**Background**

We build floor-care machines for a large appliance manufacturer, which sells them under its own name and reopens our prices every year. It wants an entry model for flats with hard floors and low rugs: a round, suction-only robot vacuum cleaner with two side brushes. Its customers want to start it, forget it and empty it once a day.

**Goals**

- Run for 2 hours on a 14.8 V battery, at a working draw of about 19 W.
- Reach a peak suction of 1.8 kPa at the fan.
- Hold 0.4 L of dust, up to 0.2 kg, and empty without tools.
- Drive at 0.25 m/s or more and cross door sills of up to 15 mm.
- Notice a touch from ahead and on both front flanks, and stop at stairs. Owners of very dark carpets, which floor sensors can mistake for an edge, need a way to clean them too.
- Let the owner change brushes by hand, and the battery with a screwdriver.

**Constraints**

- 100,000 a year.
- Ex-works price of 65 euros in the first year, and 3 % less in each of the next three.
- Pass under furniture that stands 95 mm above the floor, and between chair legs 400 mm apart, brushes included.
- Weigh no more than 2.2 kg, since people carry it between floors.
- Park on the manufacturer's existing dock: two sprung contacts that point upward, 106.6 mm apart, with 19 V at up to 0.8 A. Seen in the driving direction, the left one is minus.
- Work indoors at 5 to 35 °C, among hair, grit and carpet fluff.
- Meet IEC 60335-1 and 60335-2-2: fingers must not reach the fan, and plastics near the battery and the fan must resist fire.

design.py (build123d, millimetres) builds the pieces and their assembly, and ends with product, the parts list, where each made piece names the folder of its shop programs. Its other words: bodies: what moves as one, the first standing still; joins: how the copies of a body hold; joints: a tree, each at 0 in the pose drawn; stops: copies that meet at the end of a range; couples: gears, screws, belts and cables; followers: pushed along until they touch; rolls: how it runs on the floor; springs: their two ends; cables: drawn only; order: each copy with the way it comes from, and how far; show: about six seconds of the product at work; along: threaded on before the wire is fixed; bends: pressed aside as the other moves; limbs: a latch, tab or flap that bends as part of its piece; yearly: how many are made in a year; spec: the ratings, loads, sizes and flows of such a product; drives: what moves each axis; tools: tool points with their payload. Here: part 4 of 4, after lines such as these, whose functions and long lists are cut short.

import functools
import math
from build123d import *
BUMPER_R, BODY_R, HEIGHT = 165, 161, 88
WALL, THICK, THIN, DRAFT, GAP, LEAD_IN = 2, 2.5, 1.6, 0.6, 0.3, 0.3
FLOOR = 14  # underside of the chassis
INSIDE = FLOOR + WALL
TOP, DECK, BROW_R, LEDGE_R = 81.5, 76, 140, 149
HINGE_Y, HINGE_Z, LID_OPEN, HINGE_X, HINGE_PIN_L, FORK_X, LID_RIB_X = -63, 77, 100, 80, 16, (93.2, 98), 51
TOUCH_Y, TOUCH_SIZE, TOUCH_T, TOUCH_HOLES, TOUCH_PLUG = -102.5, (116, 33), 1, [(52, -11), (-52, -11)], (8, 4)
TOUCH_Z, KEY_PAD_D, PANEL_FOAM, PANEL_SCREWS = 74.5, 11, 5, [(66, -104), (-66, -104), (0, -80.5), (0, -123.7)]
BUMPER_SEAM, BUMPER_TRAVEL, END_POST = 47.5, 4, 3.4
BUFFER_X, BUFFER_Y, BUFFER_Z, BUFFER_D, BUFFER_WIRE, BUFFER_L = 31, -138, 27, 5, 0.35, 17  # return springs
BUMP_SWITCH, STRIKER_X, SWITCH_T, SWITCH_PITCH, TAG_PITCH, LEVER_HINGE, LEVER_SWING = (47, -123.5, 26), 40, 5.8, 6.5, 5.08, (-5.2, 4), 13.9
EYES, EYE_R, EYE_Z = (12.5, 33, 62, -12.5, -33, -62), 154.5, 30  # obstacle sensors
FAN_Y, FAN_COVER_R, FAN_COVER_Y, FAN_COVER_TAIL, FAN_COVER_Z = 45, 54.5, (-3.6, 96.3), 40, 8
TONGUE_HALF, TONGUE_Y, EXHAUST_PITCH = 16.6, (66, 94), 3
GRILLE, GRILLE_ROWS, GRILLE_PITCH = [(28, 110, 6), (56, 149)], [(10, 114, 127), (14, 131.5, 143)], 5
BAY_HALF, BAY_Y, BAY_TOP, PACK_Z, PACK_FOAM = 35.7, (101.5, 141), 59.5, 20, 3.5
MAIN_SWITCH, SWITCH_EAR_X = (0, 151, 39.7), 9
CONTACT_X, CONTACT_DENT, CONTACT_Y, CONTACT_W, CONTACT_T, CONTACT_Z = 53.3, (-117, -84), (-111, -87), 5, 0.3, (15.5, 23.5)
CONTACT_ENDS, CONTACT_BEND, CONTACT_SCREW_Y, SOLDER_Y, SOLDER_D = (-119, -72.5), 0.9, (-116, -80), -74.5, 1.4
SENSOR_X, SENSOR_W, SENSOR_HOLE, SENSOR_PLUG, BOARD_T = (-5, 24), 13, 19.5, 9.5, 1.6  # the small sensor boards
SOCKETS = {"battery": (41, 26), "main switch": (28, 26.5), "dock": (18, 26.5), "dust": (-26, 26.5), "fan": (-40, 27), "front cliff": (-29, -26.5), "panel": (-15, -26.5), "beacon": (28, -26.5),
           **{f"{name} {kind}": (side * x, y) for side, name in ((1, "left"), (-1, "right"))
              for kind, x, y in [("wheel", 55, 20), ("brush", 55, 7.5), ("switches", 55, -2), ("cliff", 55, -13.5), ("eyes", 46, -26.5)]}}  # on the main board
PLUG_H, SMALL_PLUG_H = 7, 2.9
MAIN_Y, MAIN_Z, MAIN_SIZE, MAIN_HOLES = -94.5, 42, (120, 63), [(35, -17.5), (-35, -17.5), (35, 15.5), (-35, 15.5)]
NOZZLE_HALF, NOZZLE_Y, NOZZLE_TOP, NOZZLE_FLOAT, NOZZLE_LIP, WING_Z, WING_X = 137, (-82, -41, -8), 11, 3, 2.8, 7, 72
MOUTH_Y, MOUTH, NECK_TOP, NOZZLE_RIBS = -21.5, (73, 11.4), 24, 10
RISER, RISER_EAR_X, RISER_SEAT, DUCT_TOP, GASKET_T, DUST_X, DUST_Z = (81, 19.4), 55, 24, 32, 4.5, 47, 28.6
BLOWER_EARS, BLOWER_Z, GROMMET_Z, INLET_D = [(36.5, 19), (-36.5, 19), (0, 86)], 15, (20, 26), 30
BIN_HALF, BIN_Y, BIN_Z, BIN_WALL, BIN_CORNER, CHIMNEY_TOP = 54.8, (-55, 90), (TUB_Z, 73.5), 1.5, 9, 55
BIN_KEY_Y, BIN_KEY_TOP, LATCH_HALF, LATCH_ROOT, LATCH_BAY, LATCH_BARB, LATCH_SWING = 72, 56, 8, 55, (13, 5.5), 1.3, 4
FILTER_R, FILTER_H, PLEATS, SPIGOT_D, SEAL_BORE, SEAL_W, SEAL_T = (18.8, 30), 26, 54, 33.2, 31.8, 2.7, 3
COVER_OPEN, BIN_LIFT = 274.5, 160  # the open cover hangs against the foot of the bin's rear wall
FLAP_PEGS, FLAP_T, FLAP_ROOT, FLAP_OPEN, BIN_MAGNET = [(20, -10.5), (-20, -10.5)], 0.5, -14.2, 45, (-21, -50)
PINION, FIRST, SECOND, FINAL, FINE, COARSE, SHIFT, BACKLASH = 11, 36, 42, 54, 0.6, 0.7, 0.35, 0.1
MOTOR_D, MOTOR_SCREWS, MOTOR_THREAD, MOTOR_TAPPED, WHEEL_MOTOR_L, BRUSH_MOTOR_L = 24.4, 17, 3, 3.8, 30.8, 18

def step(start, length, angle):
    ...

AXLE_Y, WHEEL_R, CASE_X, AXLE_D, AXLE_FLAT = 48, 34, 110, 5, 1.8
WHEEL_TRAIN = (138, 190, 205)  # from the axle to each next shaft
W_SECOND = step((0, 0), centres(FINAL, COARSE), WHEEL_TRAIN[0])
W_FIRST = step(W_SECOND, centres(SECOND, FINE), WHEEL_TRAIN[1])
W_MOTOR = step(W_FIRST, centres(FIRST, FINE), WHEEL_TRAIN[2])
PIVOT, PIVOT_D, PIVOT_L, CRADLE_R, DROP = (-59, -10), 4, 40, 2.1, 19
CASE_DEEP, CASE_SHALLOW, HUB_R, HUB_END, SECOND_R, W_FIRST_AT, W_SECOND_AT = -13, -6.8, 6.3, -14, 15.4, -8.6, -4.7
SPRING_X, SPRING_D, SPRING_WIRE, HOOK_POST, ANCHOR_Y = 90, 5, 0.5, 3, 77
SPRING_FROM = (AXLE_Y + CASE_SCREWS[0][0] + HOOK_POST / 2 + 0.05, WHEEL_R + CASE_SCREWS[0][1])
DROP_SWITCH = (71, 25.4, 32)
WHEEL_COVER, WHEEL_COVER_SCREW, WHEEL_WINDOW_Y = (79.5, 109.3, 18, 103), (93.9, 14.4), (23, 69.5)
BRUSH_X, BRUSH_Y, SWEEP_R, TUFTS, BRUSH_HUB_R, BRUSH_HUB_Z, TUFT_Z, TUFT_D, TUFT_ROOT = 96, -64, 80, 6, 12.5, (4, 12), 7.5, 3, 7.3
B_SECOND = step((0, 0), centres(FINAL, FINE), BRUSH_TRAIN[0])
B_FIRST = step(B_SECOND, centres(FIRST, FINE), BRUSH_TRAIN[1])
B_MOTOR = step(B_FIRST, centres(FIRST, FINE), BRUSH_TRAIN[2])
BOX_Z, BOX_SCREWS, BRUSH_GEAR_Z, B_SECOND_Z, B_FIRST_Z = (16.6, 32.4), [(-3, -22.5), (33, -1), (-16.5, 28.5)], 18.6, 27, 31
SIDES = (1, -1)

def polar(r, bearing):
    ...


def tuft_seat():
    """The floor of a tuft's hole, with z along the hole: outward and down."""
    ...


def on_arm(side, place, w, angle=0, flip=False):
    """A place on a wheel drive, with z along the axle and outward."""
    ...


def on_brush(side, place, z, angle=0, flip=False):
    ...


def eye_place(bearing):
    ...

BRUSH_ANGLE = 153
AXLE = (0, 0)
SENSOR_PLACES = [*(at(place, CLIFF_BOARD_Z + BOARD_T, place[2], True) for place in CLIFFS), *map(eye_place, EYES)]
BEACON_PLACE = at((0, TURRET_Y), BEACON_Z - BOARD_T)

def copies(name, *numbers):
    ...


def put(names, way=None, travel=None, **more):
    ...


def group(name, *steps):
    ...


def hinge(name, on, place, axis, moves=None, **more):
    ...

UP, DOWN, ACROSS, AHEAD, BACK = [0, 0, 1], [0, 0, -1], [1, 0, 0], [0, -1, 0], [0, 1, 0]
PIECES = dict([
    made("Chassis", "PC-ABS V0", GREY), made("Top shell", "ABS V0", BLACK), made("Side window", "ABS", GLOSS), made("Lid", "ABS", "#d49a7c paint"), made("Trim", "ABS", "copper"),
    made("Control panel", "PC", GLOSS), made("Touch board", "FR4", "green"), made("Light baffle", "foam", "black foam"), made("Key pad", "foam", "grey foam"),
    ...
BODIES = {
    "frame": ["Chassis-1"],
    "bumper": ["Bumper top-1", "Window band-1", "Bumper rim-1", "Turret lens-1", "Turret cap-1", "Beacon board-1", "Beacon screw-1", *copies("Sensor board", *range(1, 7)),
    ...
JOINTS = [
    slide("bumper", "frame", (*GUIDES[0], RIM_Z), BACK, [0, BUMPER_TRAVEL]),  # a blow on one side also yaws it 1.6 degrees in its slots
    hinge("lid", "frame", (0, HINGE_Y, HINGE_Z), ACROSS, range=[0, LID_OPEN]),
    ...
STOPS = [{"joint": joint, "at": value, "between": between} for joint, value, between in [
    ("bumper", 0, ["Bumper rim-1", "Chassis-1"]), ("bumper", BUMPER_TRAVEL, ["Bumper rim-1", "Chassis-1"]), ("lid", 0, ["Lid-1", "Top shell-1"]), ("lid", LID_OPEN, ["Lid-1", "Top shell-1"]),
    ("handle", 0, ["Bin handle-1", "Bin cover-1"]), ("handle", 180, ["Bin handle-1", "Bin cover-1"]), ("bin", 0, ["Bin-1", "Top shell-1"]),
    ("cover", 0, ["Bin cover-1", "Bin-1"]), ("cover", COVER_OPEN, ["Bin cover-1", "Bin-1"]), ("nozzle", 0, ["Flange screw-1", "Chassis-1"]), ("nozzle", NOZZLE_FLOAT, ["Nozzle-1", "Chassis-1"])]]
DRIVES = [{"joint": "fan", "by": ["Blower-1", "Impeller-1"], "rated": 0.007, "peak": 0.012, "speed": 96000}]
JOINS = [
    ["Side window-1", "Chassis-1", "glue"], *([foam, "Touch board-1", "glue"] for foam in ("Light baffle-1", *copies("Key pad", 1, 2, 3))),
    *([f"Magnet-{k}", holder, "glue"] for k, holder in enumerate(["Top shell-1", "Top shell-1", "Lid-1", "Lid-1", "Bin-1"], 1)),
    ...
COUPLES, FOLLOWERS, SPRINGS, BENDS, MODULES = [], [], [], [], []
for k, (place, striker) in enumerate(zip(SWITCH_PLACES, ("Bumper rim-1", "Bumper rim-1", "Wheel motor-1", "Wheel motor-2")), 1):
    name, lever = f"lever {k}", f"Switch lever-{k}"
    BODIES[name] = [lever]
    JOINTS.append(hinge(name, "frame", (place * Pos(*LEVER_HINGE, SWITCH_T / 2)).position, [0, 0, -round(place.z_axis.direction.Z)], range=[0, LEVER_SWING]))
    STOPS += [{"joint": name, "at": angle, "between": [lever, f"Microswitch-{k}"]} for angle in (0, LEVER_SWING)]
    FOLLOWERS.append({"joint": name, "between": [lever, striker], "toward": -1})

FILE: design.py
for k, (side, s) in enumerate(zip(SIDES, ("left", "right")), 1):
    case, cover, box, box_lid = (f"{s.title()} {name}-1" for name in ("gearcase", "gearcase cover", "brush case", "brush case lid"))
    two, three = (2 * k - 1, 2 * k), (3 * k - 2, 3 * k - 1, 3 * k)
    tufts = copies("Tuft", *range(TUFTS * (k - 1) + 1, TUFTS * k + 1))
    outward, inward, arm = [side, 0, 0], [-side, 0, 0], f"{s} arm"
    BODIES |= {
        arm: [case, cover, f"Wheel motor-{k}", f"First gear pin-{k}", f"Second gear pin-{k}", f"Pivot pin-{k}", *copies("Axle bush", *two), *copies("Gearcase screw", *three), *copies("Motor screw", *two)],
        f"{s} wheel": [f"{name}-{k}" for name in ("Axle", "Axle gear", "Wheel", "Tyre", "Inner wheel", "Inner tyre")] + copies("E-clip", *two),
        f"{s} second gear": [f"Second gear-{k}"], f"{s} first gear": [f"First gear-{k}"], f"{s} wheel rotor": [f"Wheel motor rotor-{k}", f"Motor pinion-{k}"],
        f"{s} brush": [f"{name}-{k}" for name in ("Brush gear", "Brush hub", "Brush cap", "Felt washer")] + tufts,
        f"{s} brush second gear": [f"First gear-{k + 4}"], f"{s} brush first gear": [f"First gear-{k + 2}"], f"{s} brush rotor": [f"Brush motor rotor-{k}", f"Motor pinion-{k + 2}"],
    }
    JOINTS.append(hinge(f"{s} suspension", "frame", on_arm(side, PIVOT, -5).position, [-1, 0, 0], arm, range=[0, DROP], lifted=True))
    STOPS += [{"joint": f"{s} suspension", "at": 0, "between": [case, f"{s.title()} wheel housing-1"]}, {"joint": f"{s} suspension", "at": DROP, "between": [case, f"{s.title()} wheel cover-1"]}]
    wheel_train = [("wheel", AXLE, f"Axle gear-{k}", FINAL), ("second gear", W_SECOND, f"Second gear-{k}", SECOND), ("first gear", W_FIRST, f"First gear-{k}", FIRST), ("wheel rotor", W_MOTOR, f"Motor pinion-{k}", 0)]
    brush_train = [("brush", AXLE, f"Brush gear-{k}", FINAL), ("brush second gear", B_SECOND, f"First gear-{k + 4}", FIRST), ("brush first gear", B_FIRST, f"First gear-{k + 2}", FIRST), ("brush rotor", B_MOTOR, f"Motor pinion-{k + 2}", 0)]
    JOINTS += [hinge(f"{s} {name}", arm, on_arm(side, place, -5).position, ACROSS) for name, place, *_ in wheel_train]
    JOINTS += [hinge(f"{s} {name}", "frame", on_brush(side, place, BRUSH_GEAR_Z + 6).position, [0, 0, -side]) for name, place, *_ in brush_train]
    COUPLES += [{"follows": f"{s} {fast[0]}", "drive": f"{s} {slow[0]}", "ratio": -slow[3] / PINION, "between": [fast[2], slow[2]]} for train in (wheel_train, brush_train) for slow, fast in zip(train, train[1:])]
    # 61:1 gives 80 rpm, or 0.28 m/s, at the wheels; 53:1 gives 140 rpm at the brushes
    DRIVES += [{"joint": f"{s} wheel", "by": [f"Wheel motor-{k}", f"Wheel motor rotor-{k}"], "rated": 0.12, "peak": 0.3, "speed": 480},
               {"joint": f"{s} brush", "by": [f"Brush motor-{k}", f"Brush motor rotor-{k}"], "rated": 0.025, "peak": 0.05, "speed": 840}]
    JOINS += [*([part, case, "press"] for part in (f"First gear pin-{k}", f"Second gear pin-{k}", f"Pivot pin-{k}", *copies("Axle bush", *two))),
              [f"Motor pinion-{k}", f"Wheel motor rotor-{k}", "press"], [f"Motor pinion-{k + 2}", f"Brush motor rotor-{k}", "press"],
              *([f"{name}-{k}", f"Axle-{k}", "press"] for name in ("Axle gear", "Wheel", "Inner wheel")),
              [f"Tyre-{k}", f"Wheel-{k}", "overmould"], [f"Inner tyre-{k}", f"Inner wheel-{k}", "overmould"], *([pin, box, "press"] for pin in copies("Brush gear pin", *two)),
              *([tuft, f"Brush hub-{k}", "press"] for tuft in tufts), [f"Brush cap-{k}", f"Brush hub-{k}", "snap"], [f"Brush hub-{k}", f"Brush gear-{k}", "snap"]]  # a staple, driven in with each tuft, bites into the hub
    SPRINGS += [{"copy": f"Suspension spring-{k}", "from": [arm, [side * SPRING_X, *SPRING_FROM]], "to": ["frame", [side * SPRING_X, ANCHOR_Y, SPRING_FROM[1]]]},
                {"copy": f"Bumper spring-{k}", "from": ["bumper", [side * BUFFER_X, BUFFER_Y, BUFFER_Z]], "to": ["frame", [side * BUFFER_X, BUFFER_Y + BUFFER_L, BUFFER_Z]]}]
    BENDS += [[tuft, "Nozzle strip-1"] for tuft in tufts]
    MODULES += [
        group(f"{s} wheel", put(f"Wheel-{k}"), put(f"Tyre-{k}", outward, 25)),
        group(f"{s} inner wheel", put(f"Inner wheel-{k}"), put(f"Inner tyre-{k}", inward, 25)),
        group(f"{s} wheel drive", put(case), put([f"First gear pin-{k}", f"Second gear pin-{k}", f"Pivot pin-{k}"], outward, 45), put(f"Axle bush-{two[0]}", inward, 20),
              put([f"Wheel motor-{k}", f"Wheel motor rotor-{k}"], inward, 25), put(copies("Motor screw", *two), outward, 25), put(f"Motor pinion-{k}", outward, 25),
              put(f"First gear-{k}", outward, 25), put(f"Second gear-{k}", outward, 25), put(cover, outward, 20), put(copies("Gearcase screw", *three), outward, 20),
              put(f"Axle bush-{two[1]}", outward, 20), put(f"Axle-{k}", outward, 45), put(f"Axle gear-{k}", outward, 25), put(f"@{s} wheel", outward, 25), put(f"E-clip-{two[1]}", AHEAD, 8),
              put(f"@{s} inner wheel", inward, 60), put(f"E-clip-{two[0]}", AHEAD, 8)),
        group(f"{s} brush motor", put(box_lid), put([f"Brush motor-{k}", f"Brush motor rotor-{k}"], UP, 15), put(copies("Motor screw", two[0] + 4, two[1] + 4), DOWN, 20), put(f"Motor pinion-{k + 2}", DOWN, 20)),
        group(f"{s} brush drive", put(box), put(copies("Brush gear pin", *two), UP, 20), put(f"Brush gear-{k}", UP, 30), put(f"First gear-{k + 4}", UP, 20), put(f"First gear-{k + 2}", UP, 20), put(f"@{s} brush motor", UP, 15)),
        group(f"{s} brush", put(f"Brush hub-{k}"), *(put(tuft, list(tuft_seat().z_dir.rotate(Axis.Z, 90 + side * (90 - BRUSH_ANGLE) + 360 * n / TUFTS)), 12) for n, tuft in enumerate(tufts)), put(f"Brush cap-{k}", DOWN, 10)),
    ]


def hooked(name, hook, swing, way):
    """A cover that is hooked in at one edge and swung shut."""
    return put(name, turn={"at": hook, "axis": ACROSS, "angle": swing}, path=[[0, 3.3 * way, -0.4], [0, 0, -30]])


ORDER = [
    *MODULES,
    group("roller", put("Caster roller-1"), put("Roller pin-1", ACROSS, 35)),
    group("caster", put("Caster swivel-1"), put("Caster stem-1", DOWN, 35), put("@roller", DOWN, 25), put("Thrust washer-1", UP, 20)),
    group("nozzle", put("Nozzle-1"), put("Nozzle strip-1", DOWN, 10)),
    group("blower", put(["Blower-1", "Impeller-1"]), put(copies("Grommet", 1, 2, 3), UP, 15), put("Fan guard-1", UP, 10), put("Fan gasket-1", UP, 10)),
    group("riser", put("Riser-1"), put(["Dust emitter-1", "Dust receiver-1"], UP, 10)),
    *(group(f"eye {k}", put(f"Sensor board-{k}"), put(f"Sensor shade-{k}", [*polar(1, bearing), 0], 10)) for k, bearing in enumerate(EYES, 1)),
    group("bumper rim", put("Bumper rim-1"), *(put(f"@eye {k}", UP, 20) for k in range(1, 7)), put(copies("Bumper spring", 1, 2), BACK, 10)),
    group("bumper top", put("Bumper top-1"), put("Turret lens-1", UP, 10), put("Turret cap-1", UP, 10), put("Beacon board-1", DOWN, 25), put("Beacon screw-1", DOWN, 25)),
    group("filter", put("Filter frame-1"), put("Filter pleats-1", UP, 30), put("Prefilter-1", UP, 30), put("Filter cap-1", UP, 10), put("Filter seal-1", DOWN, 10)),
    group("bin cover", put("Bin cover-1"), put("Bin gasket-1", DOWN, 10), put("Bin handle-1", UP, 10), put("Handle pin-1", ACROSS, 20), put("Handle pin-2", [-1, 0, 0], 20)),
    group("bin", put("Bin-1"), put("Magnet-5", DOWN, 10), put("Inlet flap-1", UP, 20), put("Flap bar-1", UP, 20), put("@filter", UP, 40), put("@bin cover", path=[[0, -LATCH_BARB, 0], [0, 0, 15]]),
          put("Cover pin-1", ACROSS, 20), put("Cover pin-2", [-1, 0, 0], 20)),
    group("lid", put("Lid-1"), put(copies("Magnet", 3, 4), DOWN, 10), put("Trim-1", DOWN, 15), put("Hinge pin-1", ACROSS, 30), put("Hinge pin-2", [-1, 0, 0], 30)),
    group("top", put("Top shell-1"), put(copies("Magnet", 1, 2), UP, 12), put("Touch board-1", UP, 10), put(copies("Touch board screw", 1, 2), UP, 15), put("Light baffle-1", UP, 10), put(copies("Key pad", 1, 2, 3), UP, 10),
          put("@bin", UP, 45), put("@lid", UP, 20), put(copies("Trim screw", 1, 2, 3, 4), DOWN, 40), put("Control panel-1", UP, 12), put(copies("Panel screw", 1, 2, 3, 4), DOWN, 40)),
    group("fan cover", put("Fan cover-1"), put("Exhaust filter-1", UP, 12)),
    put("Chassis-1"),
    put(copies("Charging contact", 1, 2), UP, 50), put(copies("Contact carrier", 1, 2), UP, 50), put(copies("Contact screw", 1, 2, 3, 4), UP, 50), put(copies("Cliff housing", 1, 2, 3), UP, 50),
    put(copies("Cliff board", 1, 2, 3), UP, 50), put(copies("Cliff screw", 1, 2, 3), UP, 50),
    *(put([f"Microswitch-{k}", f"Switch lever-{k}"], UP, 50) for k in (1, 2, 3, 4)), put(copies("Switch screw", *range(1, 9)), UP, 50),
    put("@caster", DOWN, 40), put("E-clip-5", [-1, 0, 0], 10),
    put("@left wheel drive", UP, 70), put("@right wheel drive", UP, 70), put(copies("Pivot cap", 1, 2, 3, 4), path=[[0, 0, 3], [0, -10, 0], [0, 0, 45]]), put(copies("Cap screw", 1, 2, 3, 4), UP, 50),
    put(copies("Suspension spring", 1, 2), UP, 20), put(["Left wheel housing-1", "Right wheel housing-1"], UP, 40), put(copies("Housing screw", *range(1, 7)), UP, 45),
    put("@left brush drive", UP, 65), put("@right brush drive", UP, 65), put(copies("Brush case screw", *range(1, 7)), UP, 50),
    put("@nozzle", DOWN, 25), put(copies("Flange screw", 1, 2), UP, 55), put("Nozzle sleeve-1", UP, 55), put("@riser", UP, 55), put(copies("Riser screw", 1, 2), UP, 55),
    put("Riser gasket-1", UP, 45), put("Exhaust duct-1", UP, 50), put("@blower", UP, 65), put(copies("Flange screw", 5, 6, 7), UP, 55),
    put("@bumper rim", UP, 55), put(copies("Flange screw", 3, 4), UP, 55), put("Main switch-1", UP, 35), put(copies("Main switch screw", 1, 2), UP, 40), put("Side window-1", UP, 40),
    put("Main board-1", UP, 35), put(copies("Board screw", 1, 2, 3, 4), UP, 40), put("@top", UP, 45), put(copies("Shell screw", *range(1, 8)), DOWN, 55),
    put("Window band-1", UP, 50), put("@bumper top", UP, 35), put(copies("Shell screw", *range(8, 14)), DOWN, 55),
    put("Battery pad-1", DOWN, 60), put("Battery-1", DOWN, 55), put("Battery cover-1", DOWN, 30), hooked("@fan cover", [0, FAN_COVER_Y[0], INSIDE], -10, 1), put(copies("Cover screw", 1, 2, 3, 4), DOWN, 35),
    *(hooked(f"{s} wheel cover-1", [0, WHEEL_COVER[3], INSIDE], 10, -1) for s in ("Left", "Right")), put(copies("Wheel cover screw", 1, 2), DOWN, 25),
    put(copies("Felt washer", 1, 2), DOWN, 15), put("@left brush", DOWN, 15), put("@right brush", DOWN, 15),
]


def lead(d, colours, socket, way, end, arrives, side=1, body="frame", pole=0, fork=0):
    """The cores of a lead, side by side from a socket of the main board to a terminal, or to two tags that lie fork apart. Those of the right side are mirrored from the left."""
    (x, y), colours = SOCKETS[socket], colours.split()
    points = [Vector(x + side * pole * (abs(x) < 50), MAIN_Y + y + pole * (abs(x) > 50), MAIN_Z + BOARD_T + PLUG_H), *(Vector(side * u, v, w) for u, v, w in [*way, end])]
    runs = [(b - a).normalized() for a, b in zip(points, points[1:])]
    headings = [heading.normalized() for heading in (*(a + b for a, b in zip(runs, runs[1:])), Vector(side * arrives[0], *arrives[1:]))]
    frames = [Plane(points[0], ACROSS if abs(x) < 50 else BACK, UP)]
    for point, heading in zip(points[1:], headings):
        beside, before = frames[-1].x_dir, frames[-1].z_dir
        frames.append(Plane(point, beside - (before + heading) * (beside.dot(heading) / (1 + before.dot(heading))), heading))
    bodies, spread = ["frame"] * (len(points) - 1) + [body], d / 2 / math.sin(math.pi / len(colours)) if len(colours) > 1 else 0
    cores = [[frame.from_local_coords(step((0, 0), spread, 360 * k / len(colours))) for frame in frames] for k in range(len(colours))]
    if fork:
        for core, toward in zip(sorted(cores, key=lambda core: -core[-2].X), SIDES):
            core[-1] = points[-1] + Vector(toward * fork / 2, 0, 0)
    return [{"d": d, "finish": f"{colour} plastic", "through": [[on, [round(v, 2) for v in point], [round(v, 3) for v in frame.z_dir]] for on, point, frame in zip(bodies, core, frames)]}
            for core, colour in zip(cores, colours)]


def plug_of(board_place):
    """The mouth of the socket on a sensor board's back, and the way into it."""
    mouth = (board_place * Pos(SENSOR_PLUG, 0, -SMALL_PLUG_H)).position
    return tuple(mouth), tuple((board_place * Pos(SENSOR_PLUG, 0, 0)).position - mouth)


# The ways of the leads; a loop lets the battery, the top shell and the bumper's top be drawn off and unplugged
WAYS = {
    "battery": [(45.5, -67, 58), (57.5, -59, 56), (63.5, -24, 54), (63, -7.5, 58.5), (63.5, 60, 60), (68.5, 78, 57), (77.5, 105.5, 49.5), (69, 125.5, 43.5), (46, 128.5, 40.5), (43, 109.5, 42), (52, 102, 54), (51, 109, 66.5), (40.5, 116, 69.5), (34, 120, 64)],
    "main switch": [(30.5, -66.5, 56), (59.5, -55.5, 59), (62.5, -24, 66.5), (64.5, 2.5, 64), (64.5, 60, 64.5), (63, 91.5, 61), (53.5, 121, 57), (31.5, 146.5, 59.5), (13, 147, 62.5)],
    "minus contact": [(23.5, -66, 56), (36, -62, 46), (42.5, -62.5, 39.5), (48, -68, 33)],
    "plus contact": [(9, -69, 55.5), (26.5, -69.5, 54), (43, -69, 51.5), (48.5, -61.5, 42.5), (51.5, -69, 32.5)],
    "fan": [(43.5, -65.5, 57.5), (57.5, -56.5, 57.5), (63.5, -24, 56), (60, 3, 54), (60, 25.5, 41.5), (59, 39, 31.5), (52, 45, 29)],
    "dust emitter": [(-28, -67, 56.5), (-46, -63.5, 53), (-56, -60.3, 42), (-56.5, -56.5, 31), (-54.5, -45, 29.5), (-54, -35, 30.5), (-54, -25, 30.3), (-51.5, -21.8, 29.4)],
    "dust receiver": [(-33, -69, 58), (-47.5, -64, 52), (-52.5, -61, 42), (-44, -61.3, 31.5), (-9, -53.5, 30), (30, -48, 30), (50, -38, 30.5), (54, -25, 30.3), (51.5, -21.8, 29.4)],
    "front cliff": [(-25.5, -127, 57.5), (-19, -132, 50.5), (-13, -126.5, 40), (0, -122.5, 36.5)],
    "panel": [(-22, -116, 59), (-31, -105.5, 61), (-31, -88.5, 61.5), (-9, -82, 59), (11, -84.5, 59.5), (26, -96.5, 56.5), (17, -104.5, 56), (9.5, -101, 60.5)],
    "beacon": [(29.5, -115, 58.5), (33, -103, 61), (43, -99.5, 63.5), (45, -111, 62.5), (34, -123.5, 58.5), (22, -135, 54.5), (13, -144.5, 53)],
    "wheel": [(56.5, -69, 58.5), (63.5, -50.5, 52), (63.5, -24, 51), (65, -13, 54.5), (67, 10.5, 61.5), (64.5, 17.5, 54)],
    "drop switch": [(56, -91.5, 55.5), (60, -73.5, 54), (61, -54.5, 51.5), (63.5, -24, 48.5), (65.5, -12.5, 52), (69.5, 13.5, 53.5), (69.5, 38, 43.5), (68.5, 38, 37.5)],
    "bump switch": [(60.5, -98, 57), (67.5, -99, 52.5), (62.5, -103.5, 43), (56, -108.5, 36.5)],
    "brush front": [(57, -81.5, 57), (60.5, -67.5, 58.5), (65, -56.5, 59), (79.5, -53, 60.5), (91, -51.5, 60.5)],
    "brush rear": [(55.5, -82.5, 55.5), (59.5, -68, 57), (64.5, -56.5, 57.5), (74.5, -48.5, 60), (84.5, -41.5, 61.5)],
    "cliff": [(59.5, -105, 57), (77, -94.5, 46.5), (92.5, -78, 40), (113, -42.5, 38.5), (126, -20, 38), (134, -5, 37)],
    "eye 1": [(40, -125.5, 57), (34, -136, 49.5), (32.5, -140.5, 46.5)],
    "eye 2": [(52, -117.5, 58), (62, -116.5, 54), (70, -119, 50)],
    "eye 3": [(62.5, -116, 59), (83, -108, 54), (100, -98.5, 51), (111, -86.5, 49), (118, -79.5, 48)],
}

# Supply rails:
#   battery, 14.8 V, 1.3 A running and 2.4 A with all drives at their limits: pack, its lead (plus, minus, thermistor), 4 A fuse, main switch and its lead, main board
#   logic, 3.3 V, 0.5 A: step-down converter on the main board, fed through diodes from the pack or the dock
#   charge, 19 V, 0.8 A: dock, the two contacts and their wires, a BQ24610 charger that starts by itself and feeds the pack's side of the main switch; its diodes leave the contacts dead off the dock
# Loads and inputs, each on a keyed socket of the main board that takes no other kind's plug:
#   wheel motors, 0.36 A peak: a DRV8871 bridge each, which also brakes; their encoders: timer inputs; one six-core lead a side
#   brush motors, 0.3 A peak: a MOSFET with a shunt each; two wires a side
#   fan, 0.85 A, or 1.1 A boosted: its own driver, with PWM and speed lines; four-core lead
#   obstacle sensors (6): pulsed emitters and analogue inputs; cliff sensors (3): an I2C bus each; a four-core lead each
#   dust sensor: a steady beam across the riser, and an amplifier for its dips; two two-core leads
#   beacon receiver: digital input, three-core lead; touch board: I2C, four-core lead
#   bumper and wheel-drop switches: digital inputs, a two-core lead each; bin: a magnetic switch on the board itself
# The main switch cuts all drives; a dropped wheel, a lost floor or a missing bin stops them through the controller.
FOUR_CORES = "red black white yellow"
CABLES = [
    *lead(1.2, "red black white", "battery", WAYS["battery"], (32.7, sum(BAY_Y) / 2, PACK_Z + 33.8), DOWN),
    *lead(1.2, "red red", "main switch", WAYS["main switch"], (0, MAIN_SWITCH[1] - 2, MAIN_SWITCH[2] + 11), DOWN),
    # The left contact is minus, on pin 3 of the dock socket; the right one is plus, on pin 1
    *lead(1.3, "black", "dock", WAYS["minus contact"], (CONTACT_X, SOLDER_Y, CONTACT_Z[1] + CONTACT_T), DOWN, pole=2),
    *lead(1.3, "red", "dock", WAYS["plus contact"], (CONTACT_X, SOLDER_Y, CONTACT_Z[1] + CONTACT_T), DOWN, -1, pole=2),
    *lead(0.9, "red black blue yellow", "fan", WAYS["fan"], (35.2, FAN_Y, DUCT_TOP - 3.5), [-1, 0, 0], -1),
    *lead(0.65, "red black", "dust", WAYS["dust emitter"], (-DUST_X - 1, MOUTH_Y, DUST_Z), ACROSS, pole=3),
    *lead(0.65, "red white", "dust", WAYS["dust receiver"], (DUST_X + 1, MOUTH_Y, DUST_Z), [-1, 0, 0], pole=-3),
    *lead(0.65, FOUR_CORES, "front cliff", WAYS["front cliff"], *plug_of(SENSOR_PLACES[2])),
    *lead(0.65, FOUR_CORES, "panel", WAYS["panel"], (TOUCH_PLUG[0], TOUCH_Y + TOUCH_PLUG[1], TOUCH_Z - SMALL_PLUG_H), UP),
    *lead(0.65, "red black white", "beacon", WAYS["beacon"], *plug_of(BEACON_PLACE), body="bumper"),
]
for side, s in zip(SIDES, ("left", "right")):
    encoder, tabs = step((AXLE_Y + W_MOTOR[0], WHEEL_R + W_MOTOR[1]), 10.5, WHEEL_TRAIN[2] - 180), (BRUSH_X - B_MOTOR[0], BRUSH_Y + B_MOTOR[1], BOX_Z[1] + WALL + BRUSH_MOTOR_L + 2.5)
    CABLES += [
        *lead(0.8, "red black orange yellow blue grey", f"{s} wheel", WAYS["wheel"], (CASE_X + CASE_DEEP - WHEEL_MOTOR_L - 4, *encoder), (0, *step((0, 0), 1, WHEEL_TRAIN[2])), side, f"{s} arm"),
        # Each switch is wired at its common and its normally open tag
        *lead(0.75, "grey black", f"{s} switches", WAYS["drop switch"], (DROP_SWITCH[0] - TAG_PITCH / 2, DROP_SWITCH[1] + 5, DROP_SWITCH[2] + SWITCH_T / 2), AHEAD, side, pole=2, fork=TAG_PITCH),
        *lead(0.75, "grey black", f"{s} switches", WAYS["bump switch"], (BUMP_SWITCH[0] + TAG_PITCH / 2, BUMP_SWITCH[1] + 5, BUMP_SWITCH[2] + SWITCH_T / 2), AHEAD, side, pole=-2, fork=TAG_PITCH),
        # Plus goes to the front tag on the left and to the rear tag on the right, so that both brushes sweep inward
        *lead(1.2, ("red", "black")[side < 0], f"{s} brush", WAYS["brush front"], (tabs[0], tabs[1] - 9, tabs[2]), DOWN, side, pole=-1),
        *lead(1.2, ("black", "red")[side < 0], f"{s} brush", WAYS["brush rear"], (tabs[0], tabs[1] + 9, tabs[2]), DOWN, side, pole=1),
        *lead(0.65, FOUR_CORES, f"{s} cliff", WAYS["cliff"], *plug_of(SENSOR_PLACES[0]), side),
        *(core for k in range(3) for core in lead(0.65, FOUR_CORES, f"{s} eyes", WAYS[f"eye {k + 1}"], *plug_of(eye_place(EYES[k])), side, "bumper", 6 * (k - 1))),
    ]

# The air passes the nozzle's mouth, the bin, the filter, the guard, the blower and its bay, and leaves by both grilles.
MOUTH_AIR, BIN_AIR, CLEAN_AIR, OUTLET_AIR = [0, MOUTH_Y, NOZZLE_TOP], [0, FAN_Y - FILTER_R[1] - 10, CHIMNEY_TOP], [0, FAN_Y, CHIMNEY_TOP], [30, FAN_Y + 31, BLOWER_Z + 7]
GRILLE_AIR = [[5, TONGUE_Y[1] - 6.5, FAN_COVER_Z + 1], [GRILLE_PITCH / 2, GRILLE_ROWS[0][1] + 6, FLOOR - 1]]

product = {
    "name": "Robot vacuum cleaner",
    "yearly": 100000,
    "pieces": PIECES, "bodies": BODIES, "joins": JOINS, "joints": JOINTS, "stops": STOPS, "couples": COUPLES, "followers": FOLLOWERS,
    "drives": DRIVES, "springs": SPRINGS, "bends": BENDS, "cables": CABLES, "order": ORDER,
    "limbs": [{"name": "flap", "of": "Inlet flap-1", "box": [[-42, MOUTH_Y - 10, CHIMNEY_TOP - 1], [42, FLAP_ROOT, CHIMNEY_TOP + 2]], "at": [0, FLAP_ROOT, CHIMNEY_TOP + FLAP_T / 2], "axis": [-1, 0, 0], "range": [0, FLAP_OPEN]},
              {"name": "latch", "of": "Bin-1", "box": [[-LATCH_HALF - 1, BIN_Y[0] - 3, LATCH_ROOT], [LATCH_HALF + 1, BIN_Y[0] + 3, TOP]], "at": [0, BIN_Y[0] + 1, LATCH_ROOT], "axis": [-1, 0, 0], "range": [0, LATCH_SWING]}],
    "tools": [{"on": "Bin-1", "at": BIN_AIR, "payload_kg": 0.2}],
    "rolls": {"along": AHEAD, "wheels": [["left wheel", "Tyre-1"], ["right wheel", "Tyre-2"], ["roller", "Caster roller-1"]]},
    "show": [{"move": {"roll": 300, "left brush": 1080, "right brush": 1080, "fan": 3600}, "seconds": 2, "steady": True},
             {"move": {"bumper": BUMPER_TRAVEL}, "seconds": 0.3},
             {"move": {"bumper": 0, "roll": 180, "caster": 180, "left brush": 1620, "right brush": 1620, "fan": 5400}, "seconds": 1.2},
             {"move": {"lid": LID_OPEN}, "seconds": 1}, {"move": {"handle": 90}, "seconds": 0.5}, {"move": {"bin": BIN_LIFT}, "seconds": 1},
             {"move": {"handle": 0, "latch": LATCH_SWING}, "seconds": 0.4}, {"move": {"cover": 60}, "seconds": 0.6}],
    "spec": {"size": [None, None, HEIGHT], "grams": 1980, "volts": 14.8, "watts": 19, "run_hours": 2,
             "flows": [{"of": "air", "bar": 0.018, "in": MOUTH_AIR, "out": BIN_AIR, "open": {"flap": FLAP_OPEN}, "bore": 8},
                       *({"of": "air", "bar": 0.018, "in": a, "out": b} for a, b in [(CLEAN_AIR, OUTLET_AIR), *((OUTLET_AIR, grille) for grille in GRILLE_AIR)])]},
}
